**Background**

Builders of office chairs fit five swivel casters to each star base, and owners replace them when they wear out. More and more of these chairs stand on wood, laminate and tile, where a hard wheel rattles and scratches. We need a swivel caster for such floors. No brake is wanted.

**Goals**

- Follow the chair in any direction, and turn on the spot under a seated person without scuffing the floor.
- Carry 450 N standing still, and 350 N in short moves at walking pace.
- Cross door strips and cables: wheel diameter at least 45 mm.
- Shield at least half of the tread's width from shoes and hems above.
- Go into the chair by hand, without tools. Stay there when the chair is lifted, and come out whole at a firm pull.
- Keep any wheel on against a 150 N pull along its axis.

**Constraints**

- The chair leg has an upright, plain socket of 11.1 mm bore, made for the standard stem of 11 mm diameter and 22 mm length.
- The leg's underside sits at most 70 mm above the floor.
- When it swings, the caster stays within 60 mm of the socket's axis.
- Mass is at most 150 g, as five of them ship with every chair.
- It works in rooms at 5 to 40 °C with damp mopping, and travels and is stored at −20 to 70 °C.
- Volume is 1,000,000 a year, at a factory cost of at most €0.80 each.
- The maker is a plastics and wire goods works. Assembly may take half a minute of labour per caster, with simple presses. There are no stations for welding or for curing glue.

The designer's answer:

**What the chair does to one caster**

The brief asks for 450 N standing. I size for 500 N, to leave a tenth in hand. A caster trails, so the floor pushes up some way behind the stem, and this offset turns the load into a moment that the swivel bearing must hold. The height limit decides how much length that bearing gets, so I settle the layout there.

**One wheel or two**

A single wheel in a fork is the obvious layout. Take it at the limits: a 45 mm wheel, 70 mm of height and a 20 mm trail. A stem sleeve of 7 mm radius then reaches to 13 mm from the axle, where the wheel still stands 41 mm above the floor. With running clearance, about 26 mm is left for the thrust seat and both bearings.

With two wheels the sleeve can drop between them. It then has 40 mm from the leg's underside to its foot, at a height of only 63 mm. Two wheels that turn separately can also roll opposite ways as the caster swings round, where one wide wheel would scrub. I choose two, 50 mm in diameter.

The sleeve sets their spacing. It is 14.6 mm across at its widest, and the treads' inner sides are 18 mm apart, which leaves 1.7 mm a side.

**How much trail**

A longer trail helps the caster swing round, but the moment grows with it. At 30 mm the hood's rear corner would sweep about 63 mm, past the limit. Below about 13 mm the axle boss runs into the sleeve. I take 20 mm, which sweeps 53 mm.

The moment is 500 N × 20 mm = 10 N·m. Two bearing lands in the sleeve, centred 18.5 mm apart, take it as about 540 N each. On the lower one, 7.3 mm long and 9.2 mm across, that is 8 MPa, fair for greased nylon. In the single-wheel layout the lands would be only some 5 mm apart, with 2,000 N on each.

If the stem's collar also rested on the sleeve, it would rub at about 6 mm radius and add 500 × 0.1 × 6 = 300 N·mm to the lands' 510 N·mm of friction. So a bought 6 mm steel ball under the stem's tip takes the weight near the axis, and the collar stays about 0.6 mm clear.

**The body**

The body holds the stem and axle and shields the wheels. Its volume is roughly 25 cm³. In die-cast zinc that is about 160 g, more than the whole allowance, so it is moulded in PA6 at about 28 g. PA6 also serves as the bearing, which saves bushes.

Two side slides meet on the middle plane and form hood, web and axle boss. A core from above forms the pockets of the neck, and a pin forms the stem bore. The walls therefore taper away from the middle plane, or upward in the neck. A 3 mm web and four ribs carry load from the boss to the hood. Eight ribs tie the sleeve to the neck wall. At the sleeve's top the stem leans toward the hood, so that rib is 2.5 mm thick at its top and the others 1.1 mm.

**Axle and wheels**

The axle is low-carbon steel wire with 7.8 mm journals. The price rules out turning it from bar, so it is headed, its grooves and knurl are rolled, and it is zinc plated against mopping water. The knurled middle presses into the boss. Each wheel puts 250 N on it, 10.25 mm outside the boss face, where a groove leaves 6.5 mm: 2,560 N·mm / 27 mm³ = 95 MPa. This steel yields at roughly 300 MPa.

Ball bearings in the wheels would eat the price, so the nylon hubs run on the greased steel. Their closed bearing is 7.3 mm long, and at 500 N it sees 250 / (7.8 × 7.3) = 4.4 MPa.

Screws or clips on the axle would cost labour. I let the hub snap on instead. A closed bead in the hub would have to stretch 11% to give 0.4 mm of catch a side. A much shallower one would be lost in the bearing's play, up to 0.3 mm on the diameter. So the hub's mouth is slit into four fingers with barbs, which drop into the axle's groove beside the boss. The barbs' holding flanks stand at 60° to the axle. At 50° I estimate a hold of 160 N at the limits of tolerance at room temperature, and a room at 40 °C may use up that margin over 150 N. The hold grows about as the tangent of the angle, to 160 × 1.73 / 1.19 = 230 N. If the nylon loses 30% of its stiffness at 40 °C, 160 N is left. The flanks still slope, so a wheel can be prised off. Both wheels are the same piece.

Hard floors call for a soft tyre. It is TPU of about 90 Shore A, moulded over the PA6 core. Without a glue station I rely on shape: a notched flange on the core's rim locks into the tread.

**Two rings on one stem**

The stem is headed from the same grade of steel, with a groove turned at each end, and zinc plated. Just under the collar it sees the full 10 N·m on 9.85 mm: 107 MPa.

In the chair, a split ring of 1.2 mm spring wire grips the socket. It is 11.6 mm across when free, and the socket closes it to 11.1 mm. Springing it over the 11 mm head would strain it 1.7%, which would leave it bent. It therefore goes on sideways as an open U, and a die closes its ends.

In the body, a ring of flat spring wire, 0.7 × 3 mm, holds the stem. A cone in the bore closes it on the way in, and it opens into a groove 0.25 mm deep. That groove is shallow enough to strip off the mould's pin, at 5% stretch.

**Putting it together**

1. Mould a tread over each core.
2. Close the grip ring on the stem, and spring the retaining ring over its tip.
3. Press the axle into the body, to a fixed stop that centres it.
4. Grease the axle ends and the bore.
5. Push on both wheels.
6. Drop in the ball, and press in the stem until its ring snaps.

**Check against the brief**

- **Wheel diameter, at least 45 mm:** met, 50 mm.
- **Height under the leg, at most 70 mm:** met, 63 mm.
- **Swing, within 60 mm:** met, 53 mm.
- **Mass, at most 150 g:** met, about 125 g.
- **Tread shielded, at least half:** met, about 60%.
- **Socket fit:** met in diameter and length, with a stem of 11 × 22 mm. The collar does not seat fully: the chair's socket has no lead-in, so its edge meets the 0.4 mm fillet between stem and collar, and the collar stops up to 0.4 mm short of the leg. To seat, the stem needs an undercut in place of that fillet, which isn't drawn yet.
- **Following the chair, and turning without scuffing:** the body swivels without a stop, and the wheels turn separately; to be tested on real floors.
- **450 N standing:** to be tested. The steel's nominal stress stays below yield even with all 500 N on one wheel: 2 × 95 = 190 MPa in the axle, against roughly 300 MPa. Fatigue at the axle's groove is still to be worked out. The ball sits straight in nylon, at 18 MPa or more under 500 N, and will bed in; how far must be measured under lasting load, as the collar has only about 0.6 mm to sink. A hard sideways blow on one wheel may yield its slit hub locally, so the hub's strength has to be calculated, and its wall thickened if it falls short.
- **350 N rolling:** to be tested. At 1 m/s the hubs see 3.1 MPa at 0.16 m/s, which suits short moves but not continuous running. They have no seals against dirt.
- **Wheels stay on at 150 N:** to be tested, at 40 °C too. At the limits of tolerance I estimate 230 N at room temperature and 160 N at 40 °C, which is a thin margin. At 80 °C less than half of the hold is left, so a hot chair must not be handled by its wheels. That stays open: the buyer has to say whether the 150 N also holds for transport at up to 70 °C, and if so the hub needs stiffer fingers. The barbs' steep flank makes a wheel harder to prise off, and its core harder to strip off the mould's pin, which needs a trial moulding before release.
- **In and out by hand:** not met in a plain socket, and the weakest point. In a plain socket the ring holds by friction alone, an estimated 20 to 115 N. Even 20 N keeps the caster, which weighs about 1.2 N, in a lifted chair. The socket's mouth needs a lead-in about 0.7 mm wide, and even then the push may pass 200 N. As the chair's socket has none, before release the grip ring must be made lighter and bring its own taper, narrow enough to enter the bore off centre. Its push and grip have to be worked out and tested, and it may cost more than plain wire. The model doesn't have this ring yet: it still shows the plain wire one.
- **Comes out whole:** to be tested. The body should hold the stem to about 300 N, well above the socket's grip.
- **Temperature and mopping:** PA6, TPU and plated steel suit the range; to be tested, with the hot wheel catch unresolved.
- **Half a minute of labour:** to be timed. Once the treads are moulded on, snaps and presses do the joining.
- **€0.80:** not costed. Headed wire, plain nylon bearings, one wheel for both sides and no screws serve it. Quotes are needed, and the moulds' cavities and cycle times must be planned for 1,000,000 a year.

design.py (build123d, millimetres) builds the pieces and their assembly, and ends with product, the parts list, where each made piece names the folder of its shop programs. Its other words: bodies: what moves as one, the first standing still; joins: how the copies of a body hold; joints: a tree, each at 0 in the pose drawn; flexible: thin and springy; stops: copies that meet at the end of a range; rolls: how it runs on the floor; order: each copy with the way it comes from, and how far; show: about six seconds of the product at work; stands: false if it is held, hung or bolted down; mounted: what a wall, door or bench holds; set: formed after fitting; along: threaded on before the wire is fixed; part_of: the larger machine; in_place: wound, tied or threaded where it sits; carries: the load of its use; yearly: how many are made in a year; spec: the ratings, loads, sizes and flows of such a product.

FILE: design.py
"""Hooded twin-wheel swivel caster, 50 mm, with a grip ring stem."""
from math import asin, degrees, radians, tan

from build123d import *


DRAFT, RIB_DRAFT, BORE_DRAFT = 1, 0.6, 0.5  # degrees: on walls, on thin ribs and the sleeve, and in bores
SLOPE, RIB_SLOPE, BORE_SLOPE = (tan(radians(angle)) for angle in (DRAFT, RIB_DRAFT, BORE_DRAFT))
PLAY = 0.2  # of the axle, the stem and the ball in their greased bores, on the diameter

# Body; heights are above the axle
HOOD_R, HOOD_EDGE_R, HOOD_HALF, HOOD_EDGE_ROUND = 30.4, 29.9, 18.9, 0.5
SEAM_H = 0.1  # the parting line along the hood
WELL_R = 27.7  # under the hood, beside the web
TAIL_Z, TAIL_CORNER = -4.3, 1.5
OFFSET = 20  # swivel axis ahead of the axle
NECK_R, NECK_TOP, NECK_WALL, NECK_BLEND, RIM_ROUND = 19.3, 31.3, 1.8, 2, 0.4
FOOT_R, FOOT_Z = 19, 8.5  # the neck ends in a ball about this height
NECK_RIBS, NECK_RIB_T, NECK_RIB_TOP, NECK_RIB_BLEND = 8, 1.1, 29, 2
BACK_RIB_T = 2.5  # the rib toward the hood takes the stem's side load
SLEEVE_R, SLEEVE_TOP, SLEEVE_ROUND = 7, 34.5, 0.6
SLEEVE_FOOT_Z = 5.5  # centre of the sleeve's round end
WALL = 2.3  # under the neck's pockets
WEB_T, ROOT_R = 3, 0.8
RIB_T, RIB_HALF, RIB_ANGLES = 2.2, 6, (30, 65, 105, 145)
BOSS_R, BOSS_HALF, BOSS_CHAMFER = 7, 6.5, 0.4
AXLE_BORE, LEAD_IN = 8, 0.6
UPPER_BORE, UPPER_LAND_Z, LOWER_BORE, BORE_FLOOR = 10, 25, 9.5, 5  # two bearing lands; the cone between them closes the retaining ring
CATCH_Z, CATCH_DEPTH, CATCH_W = 16.5, 0.25, 4.3  # groove for the retaining ring, above the lower land

# Wheel; places along its axis are from the caster's middle plane
WHEEL_R, WHEEL_OUT = 25, 24.5
CROWN_R, CROWN_ARC, TREAD_LIP = 40, 2, 0.4  # the crown runs on for this angle past the wheel's middle, into the shoulder
WHEEL_IN, SHOULDER_IN = 9, 1.5  # the tread's inner side
WHEEL_MID = (WHEEL_IN + WHEEL_OUT) / 2
CORE_R, CORE_FACE = 20, 24.3
DISC_R, DISC_STEP, DISC_BEVEL, DOME = 18.9, 0.5, 0.2, 0.8
RIM_T = 2
KEY_R, KEY_T, KEY_NOTCHES, NOTCH_R = 22.5, 2, 12, 1.5  # flange that keys the tread
HUB_R, HUB_END, HUB_FLOOR = 6.7, BOSS_HALF + 0.3, 23.6
BEARING_AT = 19.5  # where the hub's drafted bore has its nominal size
SPOKES, SPOKE_T, SPOKE_HUB_T, SPOKE_START, SPOKE_ROUND = 12, 1.3, 2.2, 9.5, 1.5
FINGERS, FINGER_ROOT, SLIT_W = 4, 14, 1.1  # slits part the hub's mouth into spring fingers; the closed bearing lies beyond, under the crown
BARB_D, BARB_LEAD, BARB_LAND, BARB_FLANK = 7, 0.3, 0.6, 60  # the fingers snap into the axle's groove; the flank's angle lets a wheel be prised off

# Axle
AXLE_D, AXLE_HALF = AXLE_BORE - PLAY, 23.2
NOSE_D, NOSE_L = 6.7, 1.9  # the rounded end that spreads the fingers
KNURL_D, KNURL_HALF = AXLE_BORE + 0.08, BOSS_HALF - BOSS_CHAMFER  # the blank's size: rolling raises the crests to 8.3, and they bite into the boss
AXLE_GROOVE_D, AXLE_GROOVE_W = 6.5, 1.8  # one at each face of the boss

# Stem; heights are above the collar
COLLAR_Z = 38  # above the axle
STEM_D, STEM_L = 11, 22  # mates with the standard 11 x 22 grip ring socket of a chair base
HEAD_FLAT_D, HEAD_ROUND_H = 6.6, 3.5
COLLAR_D, COLLAR_T, COLLAR_CONE, COLLAR_FILLET = 15, 2.5, 0.7, 0.4
GRIP_GROOVE_D, GRIP_GROOVE_Z, GRIP_GROOVE_W = 8, 13, 2.4  # deep enough for a die to close the ring past its springback
GRIP_RING_D, GRIP_WIRE = 11.6, 1.2  # free size; the socket's 11.1 bore closes it
JOURNAL_D, JOURNAL_Z, JOURNAL_FLARE = UPPER_BORE - PLAY, UPPER_LAND_Z - COLLAR_Z, 0.05  # it widens toward the collar, as its land does
PIVOT_D, PIVOT_L = LOWER_BORE - PLAY, 32
TIP_D, TIP_CHAMFER, TIP_ROUND = 9.1, 0.5, 2  # below its groove the pivot tapers, to lie along the drafted land under load
KEEP_RING_D, KEEP_T, KEEP_H = 10.2, 0.7, 3  # flat wire, at its free size: it presses out into the body's groove
KEEP_GROOVE_D, KEEP_GROOVE_W = PIVOT_D - 2 * KEEP_T, KEEP_H + 0.2  # the ring closes into this as the stem goes in
KEEP_GROOVE_Z = CATCH_Z - COLLAR_Z - KEEP_GROOVE_W / 2
RING_ARC = 315  # leaves the gap that lets a ring close
BALL_D, CUP_R, CUP_DEPTH = 6, 3.1, 0.8  # the thrust ball, and its cup in the stem's tip
BALL_Z = COLLAR_Z - PIVOT_L + CUP_DEPTH - BALL_D / 2
GRIP_RING_Z = COLLAR_Z + GRIP_GROOVE_Z + GRIP_WIRE / 2

SWIVEL = Axis((OFFSET, 0, 0), (0, 0, 1))
SWIVEL_PLANE = Plane.XZ.shift_origin((OFFSET, 0, 0))


def neck_form(wall=0):
    """The neck as a solid with a ball foot, or the room inside its wall."""
    top, foot = NECK_TOP + NECK_BLEND, FOOT_R - wall
    flare = SLOPE * (NECK_TOP - FOOT_Z) if wall else NECK_R - FOOT_R
    with BuildPart() as neck:
        with BuildSketch(SWIVEL_PLANE):
            with BuildLine():
                Polyline((0, FOOT_Z - foot), (0, top), (foot + flare, top), (foot, FOOT_Z))
                RadiusArc((foot, FOOT_Z), (0, FOOT_Z - foot), foot)
            make_face()
        revolve(axis=SWIVEL)
    return neck.part


def neck_ribs():
    """Drafted ribs round the swivel axis, whose tops blend into the sleeve."""
    height = NECK_RIB_TOP + NECK_RIB_BLEND - TAIL_Z
    with BuildPart() as ribs:
        for k in range(NECK_RIBS):
            tip = BACK_RIB_T if k == NECK_RIBS // 2 else NECK_RIB_T
            with BuildSketch(Plane.YZ.rotated((0, 0, k * 360 / NECK_RIBS))), Locations((0, TAIL_Z)):
                Trapezoid(tip + 2 * RIB_SLOPE * height, height, 90 - RIB_DRAFT, align=(Align.CENTER, Align.MIN))
            extrude(amount=NECK_R)
        with BuildSketch(Plane.XZ), Locations((SLEEVE_R - 0.2, NECK_RIB_TOP)):
            RectangleRounded(NECK_R, NECK_R, NECK_RIB_BLEND, align=Align.MIN)
        revolve(axis=Axis.Z, mode=Mode.SUBTRACT)
    return Pos(OFFSET, 0, 0) * ribs.part


def neck_hollow():
    """The pockets between neck wall, hood and ribs."""
    floor, roof_r = TAIL_Z + WALL, WELL_R + WALL
    with BuildPart() as hollow:
        add(neck_form(NECK_WALL))
        split(bisect_by=Plane.XY.offset(floor))
        with BuildSketch(Plane.XZ):
            with BuildLine():
                start = Vector(roof_r, 0).rotate(Axis.Z, 2 * DRAFT)
                RadiusArc((0, roof_r), start, roof_r)
                Polyline(start, (roof_r + 0.2, TAIL_Z), (0, TAIL_Z), (0, roof_r))
            make_face()
        extrude(amount=NECK_R, both=True, mode=Mode.SUBTRACT)
        add(neck_ribs(), mode=Mode.SUBTRACT)
    return hollow.part


def stem_bore():
    """Blind bore with a lead-in, two bearing lands, the ring's groove and the ball's seat."""
    upper, lower, seat = UPPER_BORE / 2, LOWER_BORE / 2, (BALL_D + PLAY) / 2
    low, high, mouth = CATCH_Z - CATCH_W / 2, CATCH_Z + CATCH_W / 2, SLEEVE_TOP - 2 * LEAD_IN
    bottom, equator = (0, BALL_Z - BALL_D / 2), (seat, BALL_Z + PLAY / 2)
    with BuildPart() as bore:
        with BuildSketch(SWIVEL_PLANE):
            with BuildLine():
                Polyline(equator, (seat + LEAD_IN, BORE_FLOOR), (lower - BORE_SLOPE * (low - BORE_FLOOR), BORE_FLOOR), (lower, low),
                         (lower + CATCH_DEPTH, low + CATCH_DEPTH), (lower + CATCH_DEPTH, high - CATCH_DEPTH), (lower, high),
                         (upper, UPPER_LAND_Z), (upper + BORE_SLOPE * (mouth - UPPER_LAND_Z), mouth),
                         (upper + LEAD_IN, SLEEVE_TOP), (0, SLEEVE_TOP), bottom)
                RadiusArc(equator, bottom, seat)
            make_face()
        revolve(axis=SWIVEL)
    return bore.part


def make_body():
    with BuildPart() as body:
        # Hood, crowned toward the parting line, and the neck that blends into it
        with BuildSketch() as section:
            Polygon((0, -HOOD_HALF), (HOOD_EDGE_R, -HOOD_HALF), (HOOD_R, 0), (HOOD_EDGE_R, HOOD_HALF), (0, HOOD_HALF), align=None)
            fillet(section.vertices().group_by(Axis.X)[1], HOOD_EDGE_ROUND)
        revolve(axis=Axis.Y)
        split(bisect_by=Plane.YZ.offset(OFFSET), keep=Keep.BOTTOM)
        add(neck_form())
        fillet(body.edges().filter_by(GeomType.BSPLINE).filter_by_position(Axis.Z, FOOT_Z, NECK_TOP), NECK_BLEND)
        split(bisect_by=Plane.XY.offset(NECK_TOP), keep=Keep.BOTTOM)
        add(neck_hollow(), mode=Mode.SUBTRACT)
        with BuildSketch(Plane.YZ):
            Polygon((-2 * SEAM_H, HOOD_R - SEAM_H), (2 * SEAM_H, HOOD_R - SEAM_H), (0, HOOD_R + SEAM_H), align=None)
        revolve(axis=-Axis.Y, revolution_arc=120)
        # A well for each wheel leaves the web between them
        with BuildSketch() as well:
            Polygon((0, WEB_T / 2), (WELL_R, WEB_T / 2), (WELL_R + SLOPE * NECK_R, NECK_R + 1), (0, NECK_R + 1), align=None)
            fillet(well.vertices().sort_by_distance((WELL_R, 0))[0], ROOT_R)
            mirror(about=Plane.XZ)
        revolve(axis=Axis.Y, mode=Mode.SUBTRACT)
        # Ribs from the boss to the hood, and a flange along the lower edge
        with BuildSketch(Plane.XZ):
            for angle in RIB_ANGLES:
                Rectangle(WELL_R + 1, RIB_T, rotation=angle, align=(Align.MIN, Align.CENTER))
            with Locations((0, TAIL_Z + RIB_T / 2)):
                Rectangle(2 * WELL_R + 1, RIB_T * 1.5)
        extrude(amount=RIB_HALF, both=True, taper=DRAFT)
        # Drafted underside with the tail's round corners, and the rounded rim
        with BuildSketch(Plane.YZ) as underside:
            corner = (HOOD_HALF - 0.3, TAIL_Z + SLOPE * HOOD_HALF)
            Polygon((0, -2 * HOOD_R), (HOOD_R, -2 * HOOD_R), (HOOD_R, 0), (HOOD_HALF + 0.5, 0), corner, (0, TAIL_Z), align=None)
            fillet(underside.vertices().sort_by_distance(corner)[0], TAIL_CORNER)
            mirror(about=Plane.YZ)
        extrude(amount=2 * HOOD_R, both=True, mode=Mode.SUBTRACT)
        fillet(body.edges().group_by(Axis.Z)[-1], RIM_ROUND)
        # Sleeve for the stem, and boss for the axle
        with BuildSketch(SWIVEL_PLANE):
            with BuildLine():
                r = SLEEVE_R + RIB_SLOPE * (SLEEVE_TOP - SLEEVE_FOOT_Z)
                Polyline((0, SLEEVE_FOOT_Z - r), (0, SLEEVE_TOP), (SLEEVE_R, SLEEVE_TOP), (r, SLEEVE_FOOT_Z))
                RadiusArc((r, SLEEVE_FOOT_Z), (0, SLEEVE_FOOT_Z - r), r)
            make_face()
        revolve(axis=SWIVEL)
        fillet(body.edges().group_by(Axis.Z)[-1], SLEEVE_ROUND)
        add(stem_bore(), mode=Mode.SUBTRACT)
        with BuildSketch(Plane.XZ):
            Circle(BOSS_R)
        extrude(amount=BOSS_HALF, both=True, taper=DRAFT)
        Cylinder(AXLE_BORE / 2, 2 * BOSS_HALF, rotation=(90, 0, 0), mode=Mode.SUBTRACT)
        chamfer(body.edges(Select.LAST).filter_by(GeomType.CIRCLE).filter_by(lambda edge: edge.radius < BOSS_R - 1), BOSS_CHAMFER)
    return body.part


def make_wheel_core():
    rim, bore, barb, hub_draft = CORE_R - RIM_T, AXLE_BORE / 2, BARB_D / 2, SLOPE * (HUB_FLOOR - HUB_END)
    journal_end, barb_back = AXLE_HALF - NOSE_L, HUB_END + BARB_LEAD + BARB_LAND
    mouth, foot = (bore + BORE_SLOPE * (BEARING_AT - z) for z in (barb_back, journal_end))
    disc, ceiling = CORE_FACE + DISC_STEP, CORE_FACE - RIM_T
    key_low, key_high = WHEEL_MID - KEY_T / 2, WHEEL_MID + KEY_T / 2
    key_root = CORE_R + SLOPE * (key_low - WHEEL_IN)
    roots = (rim - hub_draft, ceiling), (HUB_R + hub_draft, ceiling + DOME)
    with BuildPart() as core:
        # Spokes, cut back toward the hub so that its fingers stand free
        with BuildSketch(Plane.XY.offset(SPOKE_START)):
            with PolarLocations(0, SPOKES):
                Polygon((HUB_R - 1, -SPOKE_HUB_T / 2), (rim + 1, -SPOKE_T / 2), (rim + 1, SPOKE_T / 2), (HUB_R - 1, SPOKE_HUB_T / 2), align=None)
        extrude(amount=ceiling + DOME + 0.2 - SPOKE_START, taper=-RIB_DRAFT)
        with BuildSketch(Plane.XZ) as valley:
            Polygon((bore, SPOKE_START), (rim - RIM_T, SPOKE_START), (HUB_R + 1, FINGER_ROOT), align=None)
            fillet(valley.vertices().sort_by(Axis.Y)[-1], SPOKE_ROUND)
        revolve(axis=Axis.Z, mode=Mode.SUBTRACT)
        with BuildSketch(Plane.XZ) as section:
            with BuildLine():
                Polyline((DISC_R, disc), (DISC_R + DISC_BEVEL, CORE_FACE), (CORE_R, CORE_FACE),  # stepped ring of the face
                         (key_root, key_high), (KEY_R, key_high), (KEY_R, key_low), (key_root, key_low),  # key flange
                         (CORE_R, WHEEL_IN), (rim, WHEEL_IN), *roots, (HUB_R, HUB_END),  # rim and hub
                         (mouth, HUB_END), (barb, HUB_END + BARB_LEAD), (barb, barb_back),  # barb
                         (mouth, barb_back + (mouth - barb) / tan(radians(BARB_FLANK))),  # holding flank
                         (foot, journal_end), (foot - LEAD_IN / 2, HUB_FLOOR), (0, HUB_FLOOR), (0, disc + DOME))  # bearing
                TangentArc((0, disc + DOME), (DISC_R, disc), tangent=(1, 0))
            make_face()
            fillet([section.vertices().sort_by_distance(root)[0] for root in roots], ROOT_R)
        revolve(axis=Axis.Z)
        # Slits between the fingers, and notches in the key flange
        with BuildSketch(Plane.YZ) as slit:
            with Locations((0, FINGER_ROOT)):
                Trapezoid(SLIT_W + 2 * SLOPE * FINGER_ROOT, FINGER_ROOT, 90 - DRAFT, align=(Align.CENTER, Align.MAX))
            fillet(slit.vertices().group_by(Axis.Y)[-1], 0.45 * SLIT_W)
        cutter = extrude(amount=HUB_R + 0.5, mode=Mode.PRIVATE)
        with PolarLocations(0, FINGERS, start_angle=180 / SPOKES):
            add(cutter, mode=Mode.SUBTRACT)
        with Locations((0, 0, WHEEL_MID)), PolarLocations(KEY_R, KEY_NOTCHES, start_angle=180 / KEY_NOTCHES):
            Cylinder(NOTCH_R, KEY_T, mode=Mode.SUBTRACT)
    return core.part


def make_tread():
    with BuildPart() as tread:
        with BuildSketch(Plane.XZ) as section:
            with BuildLine():
                inner_arc, lip = degrees(asin((WHEEL_MID - WHEEL_IN) / CROWN_R)), (CORE_R + TREAD_LIP, WHEEL_OUT)
                crown = CenterArc((WHEEL_R - CROWN_R, WHEEL_MID), CROWN_R, -inner_arc, inner_arc + CROWN_ARC)
                TangentArc(crown @ 1, lip, tangent=crown % 1)
                Polyline(lip, (CORE_R, CORE_FACE), (CORE_R, WHEEL_IN), crown @ 0)
            make_face()
            fillet(section.vertices().sort_by_distance((WHEEL_R, WHEEL_IN))[0], SHOULDER_IN)
        revolve(axis=Axis.Z)
        add(make_wheel_core(), mode=Mode.SUBTRACT)
    return tread.part


def axle_blank():
    """The axle as headed, before grooves and knurl are rolled."""
    r, seat, nose = AXLE_D / 2, KNURL_D / 2, (NOSE_D / 2, AXLE_HALF)
    with BuildPart() as axle:
        with BuildSketch(Plane.XZ):
            with BuildLine():
                Polyline(nose, (0, AXLE_HALF), (0, 0), (seat, 0), (seat, KNURL_HALF), (r, BOSS_HALF), (r, AXLE_HALF - NOSE_L))
                TangentArc((r, AXLE_HALF - NOSE_L), nose, tangent=(0, 1))
            make_face()
        revolve(axis=Axis.Z)
        mirror(about=Plane.XY)
    return axle.part


def groove(d, low, width):
    """What a square groove takes from a pin."""
    with BuildPart() as cut:
        with BuildSketch(Plane.XY.offset(low)):
            Circle(STEM_D)
            Circle(d / 2, mode=Mode.SUBTRACT)
        extrude(amount=width)
    return cut.part


def make_axle():
    with BuildPart() as axle:
        add(axle_blank())
        for low in (-BOSS_HALF - AXLE_GROOVE_W, BOSS_HALF):
            add(groove(AXLE_GROOVE_D, low, AXLE_GROOVE_W), mode=Mode.SUBTRACT)
    return axle.part


def stem_blank():
    """The stem as headed."""
    r, pivot, journal, rim = STEM_D / 2, PIVOT_D / 2, JOURNAL_D / 2, (COLLAR_D - COLLAR_T) / 2
    tip, neck = (TIP_D / 2, 2 * TIP_CHAMFER - PIVOT_L), (journal + JOURNAL_FLARE / 2, -COLLAR_T - COLLAR_CONE)
    with BuildPart() as stem:
        with BuildSketch(Plane.XZ) as section:
            with BuildLine():
                Polyline((HEAD_FLAT_D / 2, STEM_L), (0, STEM_L), (0, -PIVOT_L), (TIP_D / 2 - TIP_CHAMFER, -PIVOT_L), tip, (pivot, KEEP_GROOVE_Z),
                         (pivot, JOURNAL_Z - LEAD_IN), (journal, JOURNAL_Z), neck, (rim, -COLLAR_T))
                ThreePointArc((rim, -COLLAR_T), (COLLAR_D / 2, -COLLAR_T / 2), (rim, 0))
                Polyline((rim, 0), (r, 0), (r, STEM_L - HEAD_ROUND_H))
                TangentArc((r, STEM_L - HEAD_ROUND_H), (HEAD_FLAT_D / 2, STEM_L), tangent=(0, 1))
            make_face()
            fillet([section.vertices().sort_by_distance(corner)[0] for corner in ((r, 0), neck)], COLLAR_FILLET)
            fillet(section.vertices().sort_by_distance(tip)[0], TIP_ROUND)
            with Locations((0, CUP_DEPTH - CUP_R - PIVOT_L)):
                Circle(CUP_R, mode=Mode.SUBTRACT)
        revolve(axis=Axis.Z)
    return stem.part


def make_stem():
    with BuildPart() as stem:
        add(stem_blank())
        add(groove(GRIP_GROOVE_D, GRIP_GROOVE_Z, GRIP_GROOVE_W), mode=Mode.SUBTRACT)
        add(groove(KEEP_GROOVE_D, KEEP_GROOVE_Z, KEEP_GROOVE_W), mode=Mode.SUBTRACT)
    return stem.part


def make_grip_ring():
    with BuildPart() as ring:
        with BuildSketch(Plane.XZ):
            with Locations(((GRIP_RING_D - GRIP_WIRE) / 2, 0)):
                Circle(GRIP_WIRE / 2)
        revolve(axis=Axis.Z, revolution_arc=RING_ARC)
    return ring.part


def make_retaining_ring():
    with BuildPart() as ring:
        with BuildSketch(Plane.XZ):
            with Locations(((KEEP_RING_D - KEEP_T) / 2, 0)):
                Rectangle(KEEP_T, KEEP_H)
        revolve(axis=Axis.Z, revolution_arc=RING_ARC)
    return ring.part


def make_ball():
    with BuildPart() as ball:
        Sphere(BALL_D / 2)
    return ball.part


if __name__ == "__main__":
    core, tread = make_wheel_core(), make_tread()
    centre = Pos(0, 0, WHEEL_R)
    near, far, swivel = centre * Rot(90, 0, 0), centre * Rot(-90, 0, 0), centre * Pos(OFFSET, 0, 0)
    assembly = Compound(children=[
        centre * make_body(),  # Body-1
        near * make_axle(),  # Axle-1
        near * core,  # Wheel core-1
        far * core,  # Wheel core-2
        near * tread,  # Tread-1
        far * tread,  # Tread-2
        swivel * Pos(0, 0, BALL_Z) * make_ball(),  # Thrust ball-1
        swivel * Pos(0, 0, COLLAR_Z) * make_stem(),  # Stem-1
        swivel * Pos(0, 0, GRIP_RING_Z) * Rot(0, 0, 225 - RING_ARC / 2) * make_grip_ring(),  # Grip ring-1
        swivel * Pos(0, 0, CATCH_Z) * make_retaining_ring(),  # Retaining ring-1
    ])

RATED_N, WHEEL_PULL_N = 500, 150
product = {
    "name": "Twin-wheel swivel caster",
    "yearly": 1000000,
    "part_of": "swivel chair",
    "stands": False,
    "mounted": ["Stem-1"],
    "pieces": {
        # Body and wheel faces are grained in the mould, and drawn smooth
        "Body": {"folder": "body", "material": "PA6", "finish": "matte black plastic"},
        "Wheel core": {"folder": "wheel_core", "material": "PA6", "finish": "matte black plastic"},
        "Tread": {"folder": "tread", "material": "TPU", "finish": "glossy black plastic"},
        "Axle": {"folder": "axle", "material": "cold-heading steel C10C", "finish": "zinc steel"},
        "Stem": {"folder": "stem", "material": "cold-heading steel C10C", "finish": "zinc steel"},
        "Grip ring": {"folder": "grip_ring", "material": "spring steel", "finish": "zinc steel", "flexible": True, "set": True},
        "Retaining ring": {"folder": "retaining_ring", "material": "spring steel", "finish": "zinc steel", "flexible": True},
        "Thrust ball": {"bought": f"BALL {BALL_D}"},
    },
    "bodies": {
        "stem": ["Stem-1"],
        "grip ring": ["Grip ring-1"],
        "body": ["Body-1", "Axle-1", "Retaining ring-1", "Thrust ball-1"],  # the ball lies loose in its greased seat
        "near wheel": ["Wheel core-1", "Tread-1"],
        "far wheel": ["Wheel core-2", "Tread-2"],
    },
    "joins": [
        ["Axle-1", "Body-1", "press"],
        ["Retaining ring-1", "Body-1", "snap"],
        ["Tread-1", "Wheel core-1", "overmould"],
        ["Tread-2", "Wheel core-2", "overmould"],
        # The barbs hold the wheels only along the axle, and leave them free to turn
        ["Wheel core-1", "Axle-1", "snap"],
        ["Wheel core-2", "Axle-1", "snap"],
    ],

    "joints": [
        {"name": "swivel", "type": "hinge", "on": "stem", "moves": "body", "at": [OFFSET, 0, WHEEL_R + SLEEVE_TOP], "axis": [0, 0, 1]},
        {"name": "near wheel", "type": "hinge", "on": "body", "moves": "near wheel", "at": [0, -WHEEL_MID, WHEEL_R], "axis": [0, 1, 0]},
        {"name": "far wheel", "type": "hinge", "on": "body", "moves": "far wheel", "at": [0, WHEEL_MID, WHEEL_R], "axis": [0, 1, 0]},
        # The grip ring lies free in its groove, so that the socket can centre and close it
        {"name": "ring float", "type": "turn-slide", "on": "stem", "moves": "grip ring", "at": [OFFSET, 0, WHEEL_R + GRIP_RING_Z], "axis": [0, 0, 1],
         "range": [0, GRIP_GROOVE_W - GRIP_WIRE]},
    ],
    "stops": [{"joint": "ring float.slide", "at": at, "between": ["Grip ring-1", "Stem-1"]} for at in (0, GRIP_GROOVE_W - GRIP_WIRE)],

    "order": [
        {"put": ["Body-1"]},
        # The press runs to a fixed stop, which centres the axle; its ends and the stem's bore are then greased
        {"put": ["Axle-1"], "from": [0, -1, 0], "travel": 45},
        # Each tread is moulded in place round its core
        {"group": "near wheel", "steps": [{"put": ["Wheel core-1"]}, {"put": ["Tread-1"], "in_place": "poured"}]},
        {"put": ["@near wheel"], "from": [0, -1, 0], "travel": 25},
        {"group": "far wheel", "steps": [{"put": ["Wheel core-2"]}, {"put": ["Tread-2"], "in_place": "poured"}]},
        {"put": ["@far wheel"], "from": [0, 1, 0], "travel": 25},
        {"put": ["Thrust ball-1"], "from": [0, 0, 1], "travel": 40},
        {"group": "stem", "steps": [
            {"put": ["Stem-1"]},
            # The grip ring slides into its groove as an open U, and a die closes its ends; the retaining ring springs over the tip
            {"put": ["Grip ring-1"], "from": [-1, -1, 0], "travel": 15},
            {"put": ["Retaining ring-1"], "from": [0, 0, -1], "travel": 12}]},
        {"put": ["@stem"], "from": [0, 0, 1], "travel": 35},
    ],
    "rolls": {"along": [1, 0, 0], "wheels": [["near wheel", "Tread-1"], ["far wheel", "Tread-2"]]},
    "show": [
        {"move": {"roll": 100}, "seconds": 1.5},
        {"move": {"swivel": 360}, "seconds": 3},  # on the floor the wheels turn opposite ways as it swings
        {"move": {"roll": 200}, "seconds": 1.5},
    ],
    "carries": [{"on": ["Tread-1", "Tread-2"], "newtons": RATED_N, "way": [0, 0, 1]}],  # the floor pushes up against the held stem
    "spec": {"size": [70, 51, 85], "grams": 120, "celsius": [-30, 80],
             "loads": [{"on": "Wheel core-1", "newtons": WHEEL_PULL_N, "way": [0, -1, 0], "at": [0, -HUB_FLOOR, WHEEL_R]}]},
}
